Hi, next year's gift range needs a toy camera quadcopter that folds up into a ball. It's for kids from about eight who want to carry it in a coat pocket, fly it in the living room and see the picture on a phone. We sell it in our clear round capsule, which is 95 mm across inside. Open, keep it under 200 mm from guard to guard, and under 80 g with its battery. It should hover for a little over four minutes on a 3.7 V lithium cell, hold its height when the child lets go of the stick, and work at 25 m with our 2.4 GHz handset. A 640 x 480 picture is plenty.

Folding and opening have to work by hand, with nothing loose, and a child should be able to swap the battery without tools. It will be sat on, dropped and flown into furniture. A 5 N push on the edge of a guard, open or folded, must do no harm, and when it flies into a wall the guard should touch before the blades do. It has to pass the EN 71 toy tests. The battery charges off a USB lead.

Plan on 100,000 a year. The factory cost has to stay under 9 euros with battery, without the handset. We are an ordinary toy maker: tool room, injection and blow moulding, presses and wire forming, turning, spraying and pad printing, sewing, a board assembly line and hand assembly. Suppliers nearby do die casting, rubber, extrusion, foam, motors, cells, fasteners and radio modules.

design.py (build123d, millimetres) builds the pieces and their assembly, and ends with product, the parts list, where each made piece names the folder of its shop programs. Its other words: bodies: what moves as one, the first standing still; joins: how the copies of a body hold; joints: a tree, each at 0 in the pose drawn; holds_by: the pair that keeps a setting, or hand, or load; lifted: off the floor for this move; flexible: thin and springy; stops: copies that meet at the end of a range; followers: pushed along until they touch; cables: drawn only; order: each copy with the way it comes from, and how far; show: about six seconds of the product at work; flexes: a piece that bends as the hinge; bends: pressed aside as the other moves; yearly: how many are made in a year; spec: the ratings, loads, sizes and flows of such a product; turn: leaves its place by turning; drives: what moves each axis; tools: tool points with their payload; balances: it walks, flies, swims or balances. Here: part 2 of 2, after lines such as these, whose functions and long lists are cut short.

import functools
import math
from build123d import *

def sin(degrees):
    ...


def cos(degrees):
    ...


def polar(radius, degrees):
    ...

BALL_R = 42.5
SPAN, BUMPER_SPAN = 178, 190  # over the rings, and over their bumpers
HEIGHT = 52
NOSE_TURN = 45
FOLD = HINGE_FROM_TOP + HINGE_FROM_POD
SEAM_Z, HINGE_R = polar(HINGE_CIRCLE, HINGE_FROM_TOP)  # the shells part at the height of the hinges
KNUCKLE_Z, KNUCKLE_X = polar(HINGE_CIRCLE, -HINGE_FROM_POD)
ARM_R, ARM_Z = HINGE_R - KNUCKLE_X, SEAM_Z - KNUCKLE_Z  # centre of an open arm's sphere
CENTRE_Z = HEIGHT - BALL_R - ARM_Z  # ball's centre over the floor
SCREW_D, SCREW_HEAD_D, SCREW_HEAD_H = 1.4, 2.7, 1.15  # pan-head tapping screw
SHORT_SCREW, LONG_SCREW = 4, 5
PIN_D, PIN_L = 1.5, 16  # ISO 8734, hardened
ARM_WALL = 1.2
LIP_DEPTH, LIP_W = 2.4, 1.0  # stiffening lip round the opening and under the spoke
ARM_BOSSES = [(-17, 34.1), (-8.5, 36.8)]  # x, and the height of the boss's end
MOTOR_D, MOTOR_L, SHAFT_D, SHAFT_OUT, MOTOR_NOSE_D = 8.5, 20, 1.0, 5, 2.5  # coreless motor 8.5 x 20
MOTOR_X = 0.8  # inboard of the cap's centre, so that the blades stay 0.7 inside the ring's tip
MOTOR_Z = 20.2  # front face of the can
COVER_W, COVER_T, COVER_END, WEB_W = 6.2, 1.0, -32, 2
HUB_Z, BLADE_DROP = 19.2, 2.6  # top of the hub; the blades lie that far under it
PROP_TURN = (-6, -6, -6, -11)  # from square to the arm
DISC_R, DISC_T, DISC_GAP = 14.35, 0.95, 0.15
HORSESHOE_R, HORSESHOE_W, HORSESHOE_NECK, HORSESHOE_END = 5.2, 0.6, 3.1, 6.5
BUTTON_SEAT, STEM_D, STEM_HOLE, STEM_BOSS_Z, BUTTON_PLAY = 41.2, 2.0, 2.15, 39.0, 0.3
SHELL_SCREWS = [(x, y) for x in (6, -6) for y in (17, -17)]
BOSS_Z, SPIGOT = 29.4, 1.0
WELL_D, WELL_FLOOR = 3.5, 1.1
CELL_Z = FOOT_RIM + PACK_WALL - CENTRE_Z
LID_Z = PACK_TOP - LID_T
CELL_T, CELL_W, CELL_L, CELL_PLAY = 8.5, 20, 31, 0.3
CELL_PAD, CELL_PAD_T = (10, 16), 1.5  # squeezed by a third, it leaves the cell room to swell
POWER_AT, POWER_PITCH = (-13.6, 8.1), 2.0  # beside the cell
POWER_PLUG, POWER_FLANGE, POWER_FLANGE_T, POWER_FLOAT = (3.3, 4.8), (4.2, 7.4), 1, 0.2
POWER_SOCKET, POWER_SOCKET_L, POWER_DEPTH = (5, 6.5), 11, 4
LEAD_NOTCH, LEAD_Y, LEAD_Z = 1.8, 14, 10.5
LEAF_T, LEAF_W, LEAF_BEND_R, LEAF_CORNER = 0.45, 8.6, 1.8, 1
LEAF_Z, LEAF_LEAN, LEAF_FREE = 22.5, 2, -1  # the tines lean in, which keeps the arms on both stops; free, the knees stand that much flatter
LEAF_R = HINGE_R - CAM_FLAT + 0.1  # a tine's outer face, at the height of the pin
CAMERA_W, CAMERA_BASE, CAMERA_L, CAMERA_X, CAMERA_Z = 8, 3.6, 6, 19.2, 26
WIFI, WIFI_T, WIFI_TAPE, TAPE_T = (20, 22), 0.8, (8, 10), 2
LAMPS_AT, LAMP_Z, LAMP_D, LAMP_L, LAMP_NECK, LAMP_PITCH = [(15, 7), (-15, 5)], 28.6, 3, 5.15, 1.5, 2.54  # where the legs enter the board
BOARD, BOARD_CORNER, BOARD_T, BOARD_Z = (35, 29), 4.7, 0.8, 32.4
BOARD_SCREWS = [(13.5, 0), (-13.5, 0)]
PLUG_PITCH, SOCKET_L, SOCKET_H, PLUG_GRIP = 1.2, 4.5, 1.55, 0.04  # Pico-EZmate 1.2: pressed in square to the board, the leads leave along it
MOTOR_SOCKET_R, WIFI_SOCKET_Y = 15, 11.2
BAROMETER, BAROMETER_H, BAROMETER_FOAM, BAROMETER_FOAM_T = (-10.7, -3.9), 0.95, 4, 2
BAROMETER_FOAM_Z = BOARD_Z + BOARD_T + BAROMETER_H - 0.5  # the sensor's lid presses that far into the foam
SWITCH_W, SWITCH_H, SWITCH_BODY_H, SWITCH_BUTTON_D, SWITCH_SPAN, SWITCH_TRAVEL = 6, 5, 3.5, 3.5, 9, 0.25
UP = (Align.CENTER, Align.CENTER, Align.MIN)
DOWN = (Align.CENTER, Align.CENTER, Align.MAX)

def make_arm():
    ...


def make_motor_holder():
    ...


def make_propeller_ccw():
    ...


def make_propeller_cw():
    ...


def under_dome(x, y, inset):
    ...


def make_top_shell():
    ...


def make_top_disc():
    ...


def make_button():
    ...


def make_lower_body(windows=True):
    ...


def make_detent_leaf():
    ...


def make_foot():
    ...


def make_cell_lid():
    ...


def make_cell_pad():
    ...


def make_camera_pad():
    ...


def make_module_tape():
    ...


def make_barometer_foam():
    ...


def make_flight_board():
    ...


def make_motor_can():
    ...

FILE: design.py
def make_motor_shaft():
    with BuildPart() as shaft:
        with Locations((0, 0, SHAFT_OUT)):
            Cylinder(SHAFT_D / 2, SHAFT_OUT + MOTOR_L - 3, align=DOWN)
        chamfer(shaft.edges().group_by(Axis.Z)[-1], 0.1)
    return shaft.part


def make_hinge_pin():
    with BuildPart() as pin:
        Cylinder(PIN_D / 2, PIN_L, align=UP)
        chamfer(pin.edges().filter_by(GeomType.CIRCLE), 0.15)
    return pin.part


def make_screw(length):
    with BuildPart() as screw:
        with BuildSketch(Plane.XZ):
            Polygon((0, -length), (0.15, -length), (SCREW_D / 2, 0.8 * SCREW_D - length), (SCREW_D / 2, 0), (SCREW_HEAD_D / 2, 0), (SCREW_HEAD_D / 2, 0.65),
                    (SCREW_HEAD_D / 2 - 0.4, SCREW_HEAD_H), (0, SCREW_HEAD_H), align=None)
        revolve(axis=Axis.Z)
        with Locations((0, 0, SCREW_HEAD_H)):
            Box(1.5, 0.35, 0.7, align=DOWN, mode=Mode.SUBTRACT)
            Box(0.35, 1.5, 0.7, align=DOWN, mode=Mode.SUBTRACT)
    return screw.part


def make_cell():
    with BuildPart() as cell:
        Box(CELL_W, CELL_L, CELL_T, align=UP)
        fillet(cell.edges().filter_by(Axis.Y), 0.25 * CELL_T)
        fillet(cell.faces().sort_by(Axis.Y)[0].edges(), 0.8)
        with Locations(*[(0, CELL_L / 2 - 3.5, z) for z in (0, CELL_T)]):  # the protection board lies under tape beyond this seal
            Box(CELL_W, 0.6, 0.5, mode=Mode.SUBTRACT)
    return cell.part


def power_section(grow):
    """One corner is cut off as the key."""
    with BuildSketch() as section:
        Rectangle(*(size + grow for size in POWER_PLUG))
        chamfer(section.vertices().sort_by_distance((*POWER_PLUG, 0))[0], 1)
    return section.sketch


def make_power_socket():
    with BuildPart() as socket:
        Box(*POWER_SOCKET, POWER_SOCKET_L, align=UP)
        extrude(power_section(0), POWER_DEPTH + 0.3, mode=Mode.SUBTRACT)
        chamfer(socket.faces().sort_by(Axis.Z)[0].inner_wires()[0].edges(), 0.3)
    return socket.part


def make_power_plug():
    with BuildPart() as plug:
        Box(*POWER_FLANGE, POWER_FLANGE_T, align=DOWN)
        extrude(power_section(PLUG_GRIP), BOARD_Z - POWER_SOCKET_L + POWER_DEPTH - LID_Z)
        chamfer(plug.faces().sort_by(Axis.Z)[-1].edges(), 0.4)
    return plug.part


def plug_plan(pins, grow):
    """A tee, open toward +X, where the leads leave; it goes in one way only."""
    width = pins * PLUG_PITCH + 0.4
    with BuildSketch() as plan:
        with Locations((SOCKET_L / 2, 0)):
            Rectangle(SOCKET_L - 0.8 + grow / 2, width + grow, align=(Align.MAX, Align.CENTER))
        with Locations((SOCKET_L / 4, 0)):
            Rectangle(1 + grow, width + 0.6 + grow)
    return plan.sketch


def make_socket(pins):
    with BuildPart() as socket:
        Box(SOCKET_L, pins * PLUG_PITCH + 1.8, SOCKET_H, align=DOWN)
        with BuildSketch(Plane.XY.offset(-0.3)):
            add(plug_plan(pins, 0))
        extrude(amount=-SOCKET_H, mode=Mode.SUBTRACT)
    return socket.part


def make_plug(pins):
    with BuildPart() as plug:
        with BuildSketch(Plane.XY.offset(-0.3)):
            add(plug_plan(pins, PLUG_GRIP))
        extrude(amount=0.3 - SOCKET_H)
        chamfer(plug.faces().sort_by(Axis.Z)[-1].edges(), 0.1)
    return plug.part


def make_switch_body():
    with BuildPart() as body:
        Box(SWITCH_W, SWITCH_W, SWITCH_BODY_H, align=UP)
        with GridLocations(1, 4.5, 1, 2):
            Box(SWITCH_SPAN, 0.7, 0.3, align=UP)
        with Locations((0, 0, SWITCH_BODY_H)):
            Cylinder(SWITCH_BUTTON_D / 2 + 0.1, 1.3, align=DOWN, mode=Mode.SUBTRACT)
    return body.part


def make_switch_button():
    with BuildPart() as button:
        with Locations((0, 0, SWITCH_H)):
            Cylinder(SWITCH_BUTTON_D / 2, SWITCH_H - SWITCH_BODY_H + 0.8, align=DOWN)
        chamfer(button.faces().sort_by(Axis.Z)[-1].edges(), 0.15)
    return button.part


def make_lamp():
    """Its legs are bent square, toward -X, into the board."""
    with BuildPart() as lamp:
        Cylinder(LAMP_D / 2, LAMP_L, align=UP)
        fillet(lamp.edges().group_by(Axis.Z)[-1], LAMP_D / 2 - 0.05)
        Cylinder(1.9, 1, align=UP)
        with GridLocations(1, LAMP_PITCH, 1, 2):
            Box(0.5, 0.5, LAMP_NECK, align=DOWN)
            with Locations((0.25, 0, -LAMP_NECK)):
                Box(BOARD_Z - LAMP_Z + 0.25, 0.5, 0.5, align=(Align.MAX, Align.CENTER, Align.CENTER))
    return lamp.part


def make_camera():
    with BuildPart() as camera:
        Box(CAMERA_W, CAMERA_W, CAMERA_BASE, align=UP)
        Cylinder(3, CAMERA_L - 1, align=UP)
        Cylinder(2.2, CAMERA_L, align=UP)
        with Locations((0, 0, CAMERA_L)):
            Cone(0.6, 1.4, 0.6, align=DOWN, mode=Mode.SUBTRACT)
    return camera.part


def make_wifi_module():
    """It hangs under the flight board by its bare back."""
    with BuildPart() as module:
        Box(*WIFI, WIFI_T, align=DOWN)
        with Locations((-2, 0, -WIFI_T)):
            Box(12, 14, 1.7, align=DOWN)  # shield can
        with Locations((WIFI[0] / 2 - 2, 0, -WIFI_T)):
            Box(3.4, 9, 1, align=DOWN)  # socket of the camera's flat cable
        with Locations((0, 1.5 - WIFI[1] / 2, -WIFI_T)):
            Box(6, 2, 0.5, align=DOWN)  # solder tags of the four wires
        with BuildLine(mode=Mode.PRIVATE) as aerial:  # stiff quarter-wave wire, formed to end in the blister
            FilletPolyline((-8, 9, -WIFI_T - 0.3), (-8, 12.6, -WIFI_T - 0.3), (-4, 12.6, -5.2), (0, 12.6, -5.2), (0, 21.6, -5.2), (0, 21.6, 2), radius=1.5)
        with BuildSketch(Plane(aerial.line @ 0, z_dir=aerial.line % 0)):
            Circle(0.4)
        sweep(path=aerial.line)
    return module.part


# ---------------------------------------------------------------- places

BODY = Location((0, 0, CENTRE_Z), (0, 0, NOSE_TURN))
FLIP = Rot(180, 0, 0)
TURNS = [Pos(0, 0, CENTRE_Z) * Rot(0, 0, 90 * k) for k in range(4)]  # the body's frame, with +X along each arm
ARMS = [turn * Pos(ARM_R, 0, ARM_Z) for turn in TURNS]
PACK = TURNS[1]
MOTORS = [arm * Pos(MOTOR_X, 0, MOTOR_Z) * FLIP for arm in ARMS]
PROPS = [arm * Pos(MOTOR_X, 0, HUB_Z) * Rot(0, 0, 90 + turn) for arm, turn in zip(ARMS, PROP_TURN)]
MOTOR_PLUGS = [turn * Pos(MOTOR_SOCKET_R, 0, BOARD_Z) for turn in TURNS]
WIFI_PLUG = BODY * Pos(0, WIFI_SOCKET_Y, BOARD_Z) * Rot(0, 0, 90)
LAMPS = [BODY * Pos(x, y, LAMP_Z) * Rot(0, 0, 180 * (x < 0)) * Pos(LAMP_NECK, 0, 0) * Rot(0, 90, 0) for x, y in LAMPS_AT]
BOARD_TOP = BODY * Pos(0, 0, BOARD_Z + BOARD_T)
WIFI_Z = BOARD_Z - TAPE_T

if __name__ == "__main__":
    arm, holder, pin = make_arm(), make_motor_holder(), make_hinge_pin()
    can, shaft, lamp = make_motor_can(), make_motor_shaft(), make_lamp()
    short_screw, long_screw = make_screw(SHORT_SCREW), make_screw(LONG_SCREW)
    assembly = Compound(children=[
        BODY * make_top_shell(),  # Top shell-1
        BODY * make_top_disc(),  # Top disc-1
        BODY * make_button(),  # Button-1
        BODY * make_lower_body(),  # Lower body-1
        BODY * make_detent_leaf(),  # Detent leaf-1
        BODY * Pos(0, 0, LEAF_Z + LEAF_T) * short_screw,  # Leaf screw-1
        *[place * arm for place in ARMS],  # Arm
        *[place * holder for place in ARMS],  # Motor holder
        *[place * Pos(KNUCKLE_X, PIN_L / 2, KNUCKLE_Z) * Rot(90, 0, 0) * pin for place in ARMS],  # Hinge pin
        *[place * Pos(x, 0, z - COVER_T) * FLIP * short_screw for place in ARMS for x, z in ARM_BOSSES],  # Arm screw
        *[place * can for place in MOTORS],  # Motor can
        *[place * shaft for place in MOTORS],  # Motor shaft
        *[place * make_propeller_cw() for place in PROPS[0::2]],  # Propeller CW
        *[place * make_propeller_ccw() for place in PROPS[1::2]],  # Propeller CCW
        BODY * Pos(0, 0, BOARD_Z) * make_flight_board(),  # Flight board-1
        BOARD_TOP * make_switch_body(),  # Switch body-1
        BOARD_TOP * make_switch_button(),  # Switch button-1
        BODY * Pos(*BAROMETER, BAROMETER_FOAM_Z) * make_barometer_foam(),  # Barometer foam-1
        *[place * make_socket(2) for place in MOTOR_PLUGS],  # Motor socket
        *[place * make_plug(2) for place in MOTOR_PLUGS],  # Motor plug
        WIFI_PLUG * make_socket(4),  # Signal socket-1
        WIFI_PLUG * make_plug(4),  # Signal plug-1
        *[BODY * Pos(x, y, BOARD_Z) * FLIP * short_screw for x, y in BOARD_SCREWS],  # Board screw
        *[BODY * Pos(x, y, BOSS_Z - WELL_FLOOR) * FLIP * long_screw for x, y in SHELL_SCREWS],  # Shell screw
        BODY * Pos(0, 0, WIFI_Z) * make_module_tape(),  # Module tape-1
        BODY * Pos(0, 0, WIFI_Z) * make_wifi_module(),  # WiFi module-1
        BODY * Pos(CAMERA_X, 0, CAMERA_Z) * Rot(0, 90, 0) * make_camera(),  # Camera-1
        BODY * Pos(CAMERA_X + CAMERA_BASE / 2, 0, CAMERA_Z + CAMERA_W / 2) * make_camera_pad(),  # Camera pad-1
        LAMPS[0] * lamp,  # Front lamp-1
        LAMPS[1] * lamp,  # Rear lamp-1
        PACK * Pos(*POWER_AT, BOARD_Z - POWER_SOCKET_L) * make_power_socket(),  # Power socket-1
        PACK * make_foot(),  # Foot-1
        PACK * Pos(0, 0, CELL_Z) * make_cell(),  # Cell-1
        PACK * Pos(*POWER_AT, LID_Z - 0.03) * make_power_plug(),  # Power plug-1
        PACK * Pos(0, 0, LID_Z - CELL_PAD_T) * make_cell_pad(),  # Cell pad-1
        PACK * make_cell_lid(),  # Cell lid-1
    ])


def spot(place, x=0.0, y=0.0, z=0.0):
    return [round(v, 3) for v in (place * Pos(x, y, z)).position]


def way(place, x, y, z):
    return [round(v, 3) for v in ((place * Pos(x, y, z)).position - place.position).normalized()]


def via(body, place, point, direction):
    return [body, spot(place, *point), way(place, *direction)]


def copies(piece, count):
    return [f"{piece}-{n}" for n in range(1, count + 1)]


def moulded(folder, material="ABS", finish="black plastic"):
    return {"folder": folder, "material": material, "finish": finish}


def bought(name, material, finish, grams):
    return {"bought": name, "material": material, "finish": finish, "grams": grams}


def motor_lead(k, side):
    """From the motor's terminal along the channel, past the screw bosses, through the knuckle's groove and the leaf's fork to the plug.
    Its way is longest with the arm open; what folding sets free sags into the body."""
    arm, middle, near, wide = f"arm {k + 1}", BALL_R - (ARM_WALL + LIP_DEPTH) / 2, side * 0.45, side * 1.9
    path = [via(arm, ARMS[k], (MOTOR_X - 3, near, MOTOR_Z + MOTOR_L + 0.5), (-1, 0, 0))]
    for angle, y in ((7, side * 1.2), (12, wide), (18, wide), (24.7, wide), (38, near), (52, near)):
        z, x = polar(middle, -angle)
        path.append(via(arm, ARMS[k], (x, y, math.sqrt(z * z - y * y)), (-cos(angle), 0, -sin(angle))))
    path.append(via(arm, ARMS[k], (KNUCKLE_X + 2.3, near, KNUCKLE_Z + 4), (0, 0, -1)))
    path.append(via(arm, ARMS[k], (KNUCKLE_X + 2.4, near, KNUCKLE_Z - 0.5), (0, 0, -1)))
    path.append(via("frame", TURNS[k], (HINGE_R - 0.1, near, SEAM_Z - 2.8), (-1, 0, 0)))
    path.append(via("frame", TURNS[k], (LEAF_R - 0.3, near, SEAM_Z - 2.4), (-1, 0, 0.45)))
    return path + [via("frame", MOTOR_PLUGS[k], (SOCKET_L / 2, side * PLUG_PITCH / 2, -SOCKET_H / 2 - 0.15), (-1, 0, 0))]


def cell_lead(side):
    """From the cell's protection board through two notches of the case, and up into the plug."""
    (x, y), z = POWER_AT, LEAD_Z + 1.5 + side * 0.65
    return [via("frame", PACK, (-CELL_W / 2, LEAD_Y, z), (-1, 0, 0)), via("frame", PACK, (x, y + POWER_FLANGE[1] / 2 - 0.3, z), (0, -1, 0)),
            via("frame", PACK, (x, y + side * POWER_PITCH / 2, LID_Z - POWER_FLANGE_T), (0, 0, 1))]


def module_wire(pin):
    """From the module's far edge across its can, so that it is plugged in before the module is stuck down."""
    x, tags = (pin - 1.5) * PLUG_PITCH, WIFI_Z - WIFI_T - 0.5
    return [via("frame", BODY, (x, 1.5 - WIFI[1] / 2, tags), (0, 0, -1)), via("frame", BODY, (x, -6, tags - 2.3), (0, 1, 0)), via("frame", BODY, (x, WIFI_SOCKET_Y + 2, tags - 2), (0, 1, 0)),
            via("frame", BODY, (x, WIFI_SOCKET_Y + SOCKET_L, tags + 0.2), (0, 0, 1)), via("frame", WIFI_PLUG, (SOCKET_L / 2, -x, -SOCKET_H / 2 - 0.15), (-1, 0, 0))]


def cable(d, colour, through):
    return {"d": d, "finish": colour + " pvc", "through": through}


MOTOR = "coreless motor 8.5 x 20, shaft 1, 3.7 V, 50000 rpm unloaded, 0.5 ohm, 2.2 A"
SWITCH = "tactile switch 6 x 6 x 5, surface mount, 1.6 N"
FOUR = range(4)
PROPELLERS = ["Propeller CW-1", "Propeller CCW-1", "Propeller CW-2", "Propeller CCW-2"]
ARM_SCREWS = [[f"Arm screw-{2 * k + n}" for n in (1, 2)] for k in FOUR]
UNDER_BOARD = [*copies("Motor socket", 4), "Signal socket-1", "Power socket-1", "Front lamp-1", "Rear lamp-1"]
SPIN = (-1, 1, -1, 1)
COAST = (90, 55, -60, 75)
# Plus lead (pin 1 of the socket), then minus. Seen from its shaft, a white and black motor runs anticlockwise, a red and blue one clockwise;
# they hang shaft down, so the first kind turns the clockwise propellers.
LEAD_COLOURS = [("white", "black"), ("red", "blue")]
BUTTON_STROKE = BUTTON_PLAY + SWITCH_TRAVEL  # 2.6 N and 18 MPa in the tongue, and the switch's 1.6 N
BUTTON_ANGLE = round(math.degrees(BUTTON_STROKE / (HORSESHOE_END + STEM_D / 4)), 1)

product = {
    "name": "Ball-folding toy camera quadcopter",
    "yearly": 100000,
    "pieces": {
        "Top shell": moulded("top_shell"),
        "Top disc": {**moulded("top_disc", finish="silver paint"), "flexible": True},  # only its tongue bends; the rim is cemented down
        "Button": moulded("button", finish="light grey plastic"),
        "Lower body": moulded("lower_body"),
        "Foot": moulded("foot"),
        "Cell lid": moulded("cell_lid"),
        "Detent leaf": {"folder": "detent_leaf", "material": "stainless spring steel 301", "finish": "stainless steel", "flexible": True},
        "Arm": moulded("arm"),
        "Motor holder": moulded("motor_holder"),
        "Propeller CW": moulded("propeller_cw", "PP"),
        "Propeller CCW": moulded("propeller_ccw", "PP"),
        "Flight board": {"folder": "flight_board", "material": "FR4", "finish": "blue solder mask"},
        "Cell pad": {"folder": "cell_pad", "material": "foam", "finish": "dark grey foam"},
        "Camera pad": {"folder": "camera_pad", "material": "foam", "finish": "dark grey foam"},
        "Module tape": {"folder": "module_tape", "material": "foam", "finish": "white foam"},
        "Barometer foam": {"folder": "barometer_foam", "material": "foam", "finish": "dark grey foam"},
        "Hinge pin": bought(f"hardened dowel pin ISO 8734, {PIN_D} x {PIN_L}", "bearing steel 100Cr6, hardened", "steel", 0.22),
        "Arm screw": {"bought": f"TAPPING {SCREW_D}x{SHORT_SCREW}"},
        "Board screw": {"bought": f"TAPPING {SCREW_D}x{SHORT_SCREW}"},
        "Leaf screw": {"bought": f"TAPPING {SCREW_D}x{SHORT_SCREW}"},
        "Shell screw": {"bought": f"TAPPING {SCREW_D}x{LONG_SCREW}"},
        "Motor can": bought(MOTOR, "steel, nickel plated", "nickel", 4.72),
        "Motor shaft": bought(MOTOR, "stainless steel", "steel", 0.18),
        "Switch body": bought(SWITCH, "pa6", "black plastic", 0.25),
        "Switch button": bought(SWITCH, "pom", "grey plastic", 0.03),
        "Motor socket": bought("Pico-EZmate 78171 board socket, 2 pins at 1.2, 3 A", "pa66", "white plastic", 0.03),
        "Motor plug": bought("Pico-EZmate 78172 crimp plug, 2 pins at 1.2, 3 A on AWG 28", "pa66", "black plastic", 0.03),
        "Signal socket": bought("Pico-EZmate 78171 board socket, 4 pins at 1.2, 2 A", "pa66", "white plastic", 0.05),
        "Signal plug": bought("Pico-EZmate 78172 crimp plug, 4 pins at 1.2, 2 A on AWG 28", "pa66", "black plastic", 0.05),
        "Power socket": bought("keyed battery socket for a board, 2 pins at 2.0, 9 A", "pa66", "white plastic", 0.45),
        "Power plug": bought("keyed battery plug with flange, 2 pins at 2.0, 9 A", "pa66", "white plastic", 0.3),
        "Cell": bought("lithium polymer pouch cell 852030, 3.7 V, 380 mAh, 25 C, with protection board (over-current, over-charge, over-discharge) and its thermistor", "foil pouch, lithium polymer", "silver foil", 10.2),
        "WiFi module": bought("WiFi video module 2.4 GHz, 3.7 V 0.8 W, with wire aerial", "circuit board, tinplate", "green plastic", 2.1),
        "Camera": bought("camera module 0.3 megapixel, 640 x 480, 8 x 8 x 6, on a flat cable", "plastic, glass", "black plastic", 0.4),
        "Front lamp": bought("blue light-emitting diode, 3 mm, legs formed square, 3 V, 20 mA", "epoxy, tinned steel", "blue plastic", 0.1),
        "Rear lamp": bought("red light-emitting diode, 3 mm, legs formed square, 2 V, 20 mA", "epoxy, tinned steel", "red plastic", 0.1),
    },
    "bodies": {
        "frame": ["Top shell-1"],
        **{f"arm {k + 1}": [*(f"{piece}-{k + 1}" for piece in ("Arm", "Motor holder", "Motor can")), *ARM_SCREWS[k]] for k in FOUR},
        **{f"rotor {k + 1}": [f"Motor shaft-{k + 1}", PROPELLERS[k]] for k in FOUR},
        "button": ["Button-1"],
        "switch button": ["Switch button-1"],
    },
    "joins": [
        # Solvent cement on disc, button and the pack's lid. Cell pad and barometer foam are self-adhesive on one face, the other two pads on both.
        ["Top disc-1", "Top shell-1", "glue"],
        ["Button-1", "Top disc-1", "glue"],
        ["Foot-1", "Lower body-1", "snap"],
        ["Cell lid-1", "Foot-1", "glue"],
        ["Cell pad-1", "Cell lid-1", "glue"],
        ["Camera pad-1", "Camera-1", "glue"],
        ["Camera pad-1", "Top shell-1", "glue"],
        ["Module tape-1", "Flight board-1", "glue"],
        ["WiFi module-1", "Module tape-1", "glue"],
        ["Barometer foam-1", "Top shell-1", "glue"],  # open-cell; its dry face comes down on the sensor's port
        *[[part, "Flight board-1", "solder"] for part in ("Switch body-1", *UNDER_BOARD)],
        ["Power plug-1", "Power socket-1", "press"],
        *[[f"Motor plug-{n}", f"Motor socket-{n}", "press"] for n in range(1, 5)],
        ["Signal plug-1", "Signal socket-1", "press"],
        *[[f"Motor can-{n}", f"Motor holder-{n}", "press"] for n in range(1, 5)],  # on the crush ribs, and shut in between shoulder and cap
        *[[PROPELLERS[k], f"Motor shaft-{k + 1}", "press"] for k in FOUR],
    ],
    "joints": [
        *[{"name": f"fold {k + 1}", "type": "hinge", "on": "frame", "moves": f"arm {k + 1}", "at": spot(TURNS[k], HINGE_R, 0, SEAM_Z), "axis": way(TURNS[k], 0, 1, 0),
           "range": [0, FOLD], "holds_by": ["Detent leaf-1", f"Arm-{k + 1}"], "lifted": True} for k in FOUR],
        *[{"name": f"rotor {k + 1}", "type": "hinge", "on": f"arm {k + 1}", "moves": f"rotor {k + 1}", "at": spot(MOTORS[k]), "axis": [0, 0, 1]} for k in FOUR],
        {"name": "button", "type": "hinge", "on": "frame", "moves": "button", "at": spot(BODY, 0, HORSESHOE_END, under_dome(0, HORSESHOE_END, DISC_T / 2)), "axis": way(BODY, 1, 0, 0),
         "range": [0, BUTTON_ANGLE], "flexes": "Top disc-1"},
        {"name": "switch", "type": "slide", "on": "frame", "moves": "switch button", "at": spot(BOARD_TOP, 0, 0, SWITCH_H), "axis": [0, 0, -1], "range": [0, SWITCH_TRAVEL]},
    ],
    "followers": [{"joint": "switch", "between": ["Switch button-1", "Button-1"], "toward": -1}],
    "stops": [{"joint": f"fold {n}", "at": at, "between": [f"Arm-{n}", other]} for n in range(1, 5) for at, other in ((0, "Top shell-1"), (FOLD, "Lower body-1"))],
    "bends": [["Detent leaf-1", f"Arm-{n}"] for n in range(1, 5)],
    # Direct drive: 0.69 mN m/A, 0.5 ohm cold and 0.57 warm; leads and driver 0.08 ohm, cell and plug 0.08. A propeller gives 22 g for 1.2 mN m at 24,000 rpm.
    # Hover at 74 g takes 21,800 rpm, 1.0 mN m and 1.57 A a motor at three quarters throttle; the can, at 30 K/W in its cage, then runs 42 K over the air.
    "drives": [{"joint": f"rotor {n}", "by": [f"Motor can-{n}", f"Motor shaft-{n}"], "rated": 0.001, "peak": 0.0014, "speed": 162000, "brake": False} for n in range(1, 5)],
    "tools": [{"on": "Camera-1", "at": spot(BODY, CAMERA_X + CAMERA_L, 0, CAMERA_Z), "payload_kg": 0}],
    "balances": True,
    # VBAT, 3.7 V, 5.2 A in hover and 8.9 A at the motors' limit (the cell gives 9.5 A): cell, its leads and the pack's plug, straight into socket J1 on the board.
    #   Motors 1 to 4: low-side transistors Q1 to Q4 (5 A) with flyback diodes, sockets J2 to J5, two leads each through the hinge. The controller reads each motor's
    #   current on its shunt, R14 to R17, holds it to 2.15 A by the pulse width, and stops all four when one stays at that limit under half throttle for 0.3 s.
    #   WiFi module, 0.22 A: high-side switch Q5, J6 (supply, ground, two serial lines), four wires. It feeds the camera through the flat cable.
    #   Lamps, 5 and 7 mA: D5 and D6 on the board, low-side transistors Q6 and Q7 with R9 and R10.
    # +3V0, 3.0 V, 40 mA of 300: regulator U5, for the controller U1, radio U2, inertial sensor U3 and barometer U4, all on the board.
    # The top button works SW1, the controller's wake and stop input; taking the pack off parts the supply. R1 to R4 keep the motors off during a reset.
    # No brakes, encoders or fans.
    "cables": [
        *[cable(0.7, colour, motor_lead(k, side)) for k in FOUR for side, colour in zip((1, -1), LEAD_COLOURS[k % 2])],
        *[cable(1.3, colour, cell_lead(side)) for side, colour in ((-1, "red"), (1, "black"))],  # plus to pin 2 of J1; minus, at the plug's key, to pin 1
        *[cable(0.6, colour, module_wire(pin)) for pin, colour in enumerate(("red", "black", "yellow", "white"))],
        {"d": 0.3, "finish": "orange plastic", "through": [via("frame", BODY, (CAMERA_X, 0, CAMERA_Z), (-1, 0, 0)), via("frame", BODY, (WIFI[0] / 2 - 0.3, 0, WIFI_Z - WIFI_T - 0.5), (-1, 0, 0))]},
    ],
    "order": [
        {"put": ["Top shell-1"]},  # upturned in a nest, until the shells are screwed together
        {"put": ["Barometer foam-1"], "from": [0, 0, -1], "travel": 14},
        {"group": "board", "steps": [
            {"put": ["Flight board-1"]},
            {"put": ["Switch body-1", "Switch button-1"], "from": [0, 0, 1], "travel": 8},
            {"put": UNDER_BOARD, "from": [0, 0, -1], "travel": 8}]},
        {"put": ["@board"], "from": [0, 0, -1], "travel": 20},
        {"put": copies("Board screw", 2), "from": [0, 0, -1], "travel": 18},
        *[step for k in FOUR for step in (
            {"group": f"arm {k + 1}", "steps": [
                {"put": [f"Motor holder-{k + 1}"]},
                {"put": [f"Motor can-{k + 1}", f"Motor shaft-{k + 1}"], "from": [0, 0, 1], "travel": 30},
                {"put": [f"Arm-{k + 1}"], "from": [0, 0, 1], "travel": 32},
                {"put": ARM_SCREWS[k], "from": [0, 0, -1], "travel": 28},
                {"put": [f"Hinge pin-{k + 1}"], "from": way(ARMS[k], 0, 1, 0), "travel": 40}]},
            {"put": [f"@arm {k + 1}"], "turn": {"at": spot(TURNS[k], HINGE_R, 0, SEAM_Z), "axis": way(TURNS[k], 0, 1, 0), "angle": FOLD - 15}, "from": [0, 0, -1], "travel": 20})],
        {"put": [*copies("Motor plug", 4), "Signal plug-1"], "from": [0, 0, -1], "travel": 12},
        {"put": ["Module tape-1"], "from": [0, 0, -1], "travel": 14},
        {"put": ["WiFi module-1"], "from": [0, 0, -1], "travel": 14},
        {"group": "camera", "steps": [{"put": ["Camera-1"]}, {"put": ["Camera pad-1"], "from": [0, 0, 1], "travel": 6}]},
        {"put": ["@camera"], "from": [0, 0, -1], "travel": 14},
        {"group": "lower", "steps": [
            {"put": ["Lower body-1"]},
            {"put": ["Detent leaf-1"], "from": [0, 0, 1], "travel": 14},
            {"put": ["Leaf screw-1"], "from": [0, 0, 1], "travel": 20}]},
        {"put": ["@lower"], "from": [0, 0, -1], "travel": 18},  # it carries no wires
        {"put": copies("Shell screw", 4), "from": [0, 0, -1], "travel": 20},
        {"put": ["Top disc-1"], "from": [0, 0, 1], "travel": 25},
        {"put": ["Button-1"], "from": [0, 0, 1], "travel": 22},
        {"put": PROPELLERS, "from": [0, 0, -1], "travel": 12},
        {"group": "pack", "steps": [
            {"put": ["Foot-1"]},
            {"put": ["Cell-1", "Power plug-1"], "from": [0, 0, 1], "travel": 16},
            {"group": "lid", "steps": [{"put": ["Cell lid-1"]}, {"put": ["Cell pad-1"], "from": [0, 0, -1], "travel": 6}]},
            {"put": ["@lid"], "from": [0, 0, 1], "travel": 12}]},
        {"put": ["@pack"], "from": [0, 0, -1], "travel": 12},
    ],
    "show": [
        {"move": {"button": BUTTON_ANGLE}, "seconds": 0.3},
        {"move": {"button": 0}, "light": True, "seconds": 0.3},
        {"move": {f"rotor {k + 1}": SPIN[k] * 2160 + COAST[k] - PROP_TURN[k] for k in FOUR}, "seconds": 2.6, "steady": True},
        {"move": {f"fold {n}": FOLD for n in range(1, 5)}, "seconds": 1.6},
        {"move": {f"fold {n}": 0 for n in range(1, 5)}, "seconds": 1.4},
    ],
    "spec": {"size": [BUMPER_SPAN, BUMPER_SPAN, HEIGHT], "grams": 69, "volts": 3.7, "watts": 19, "run_hours": 0.07},
}
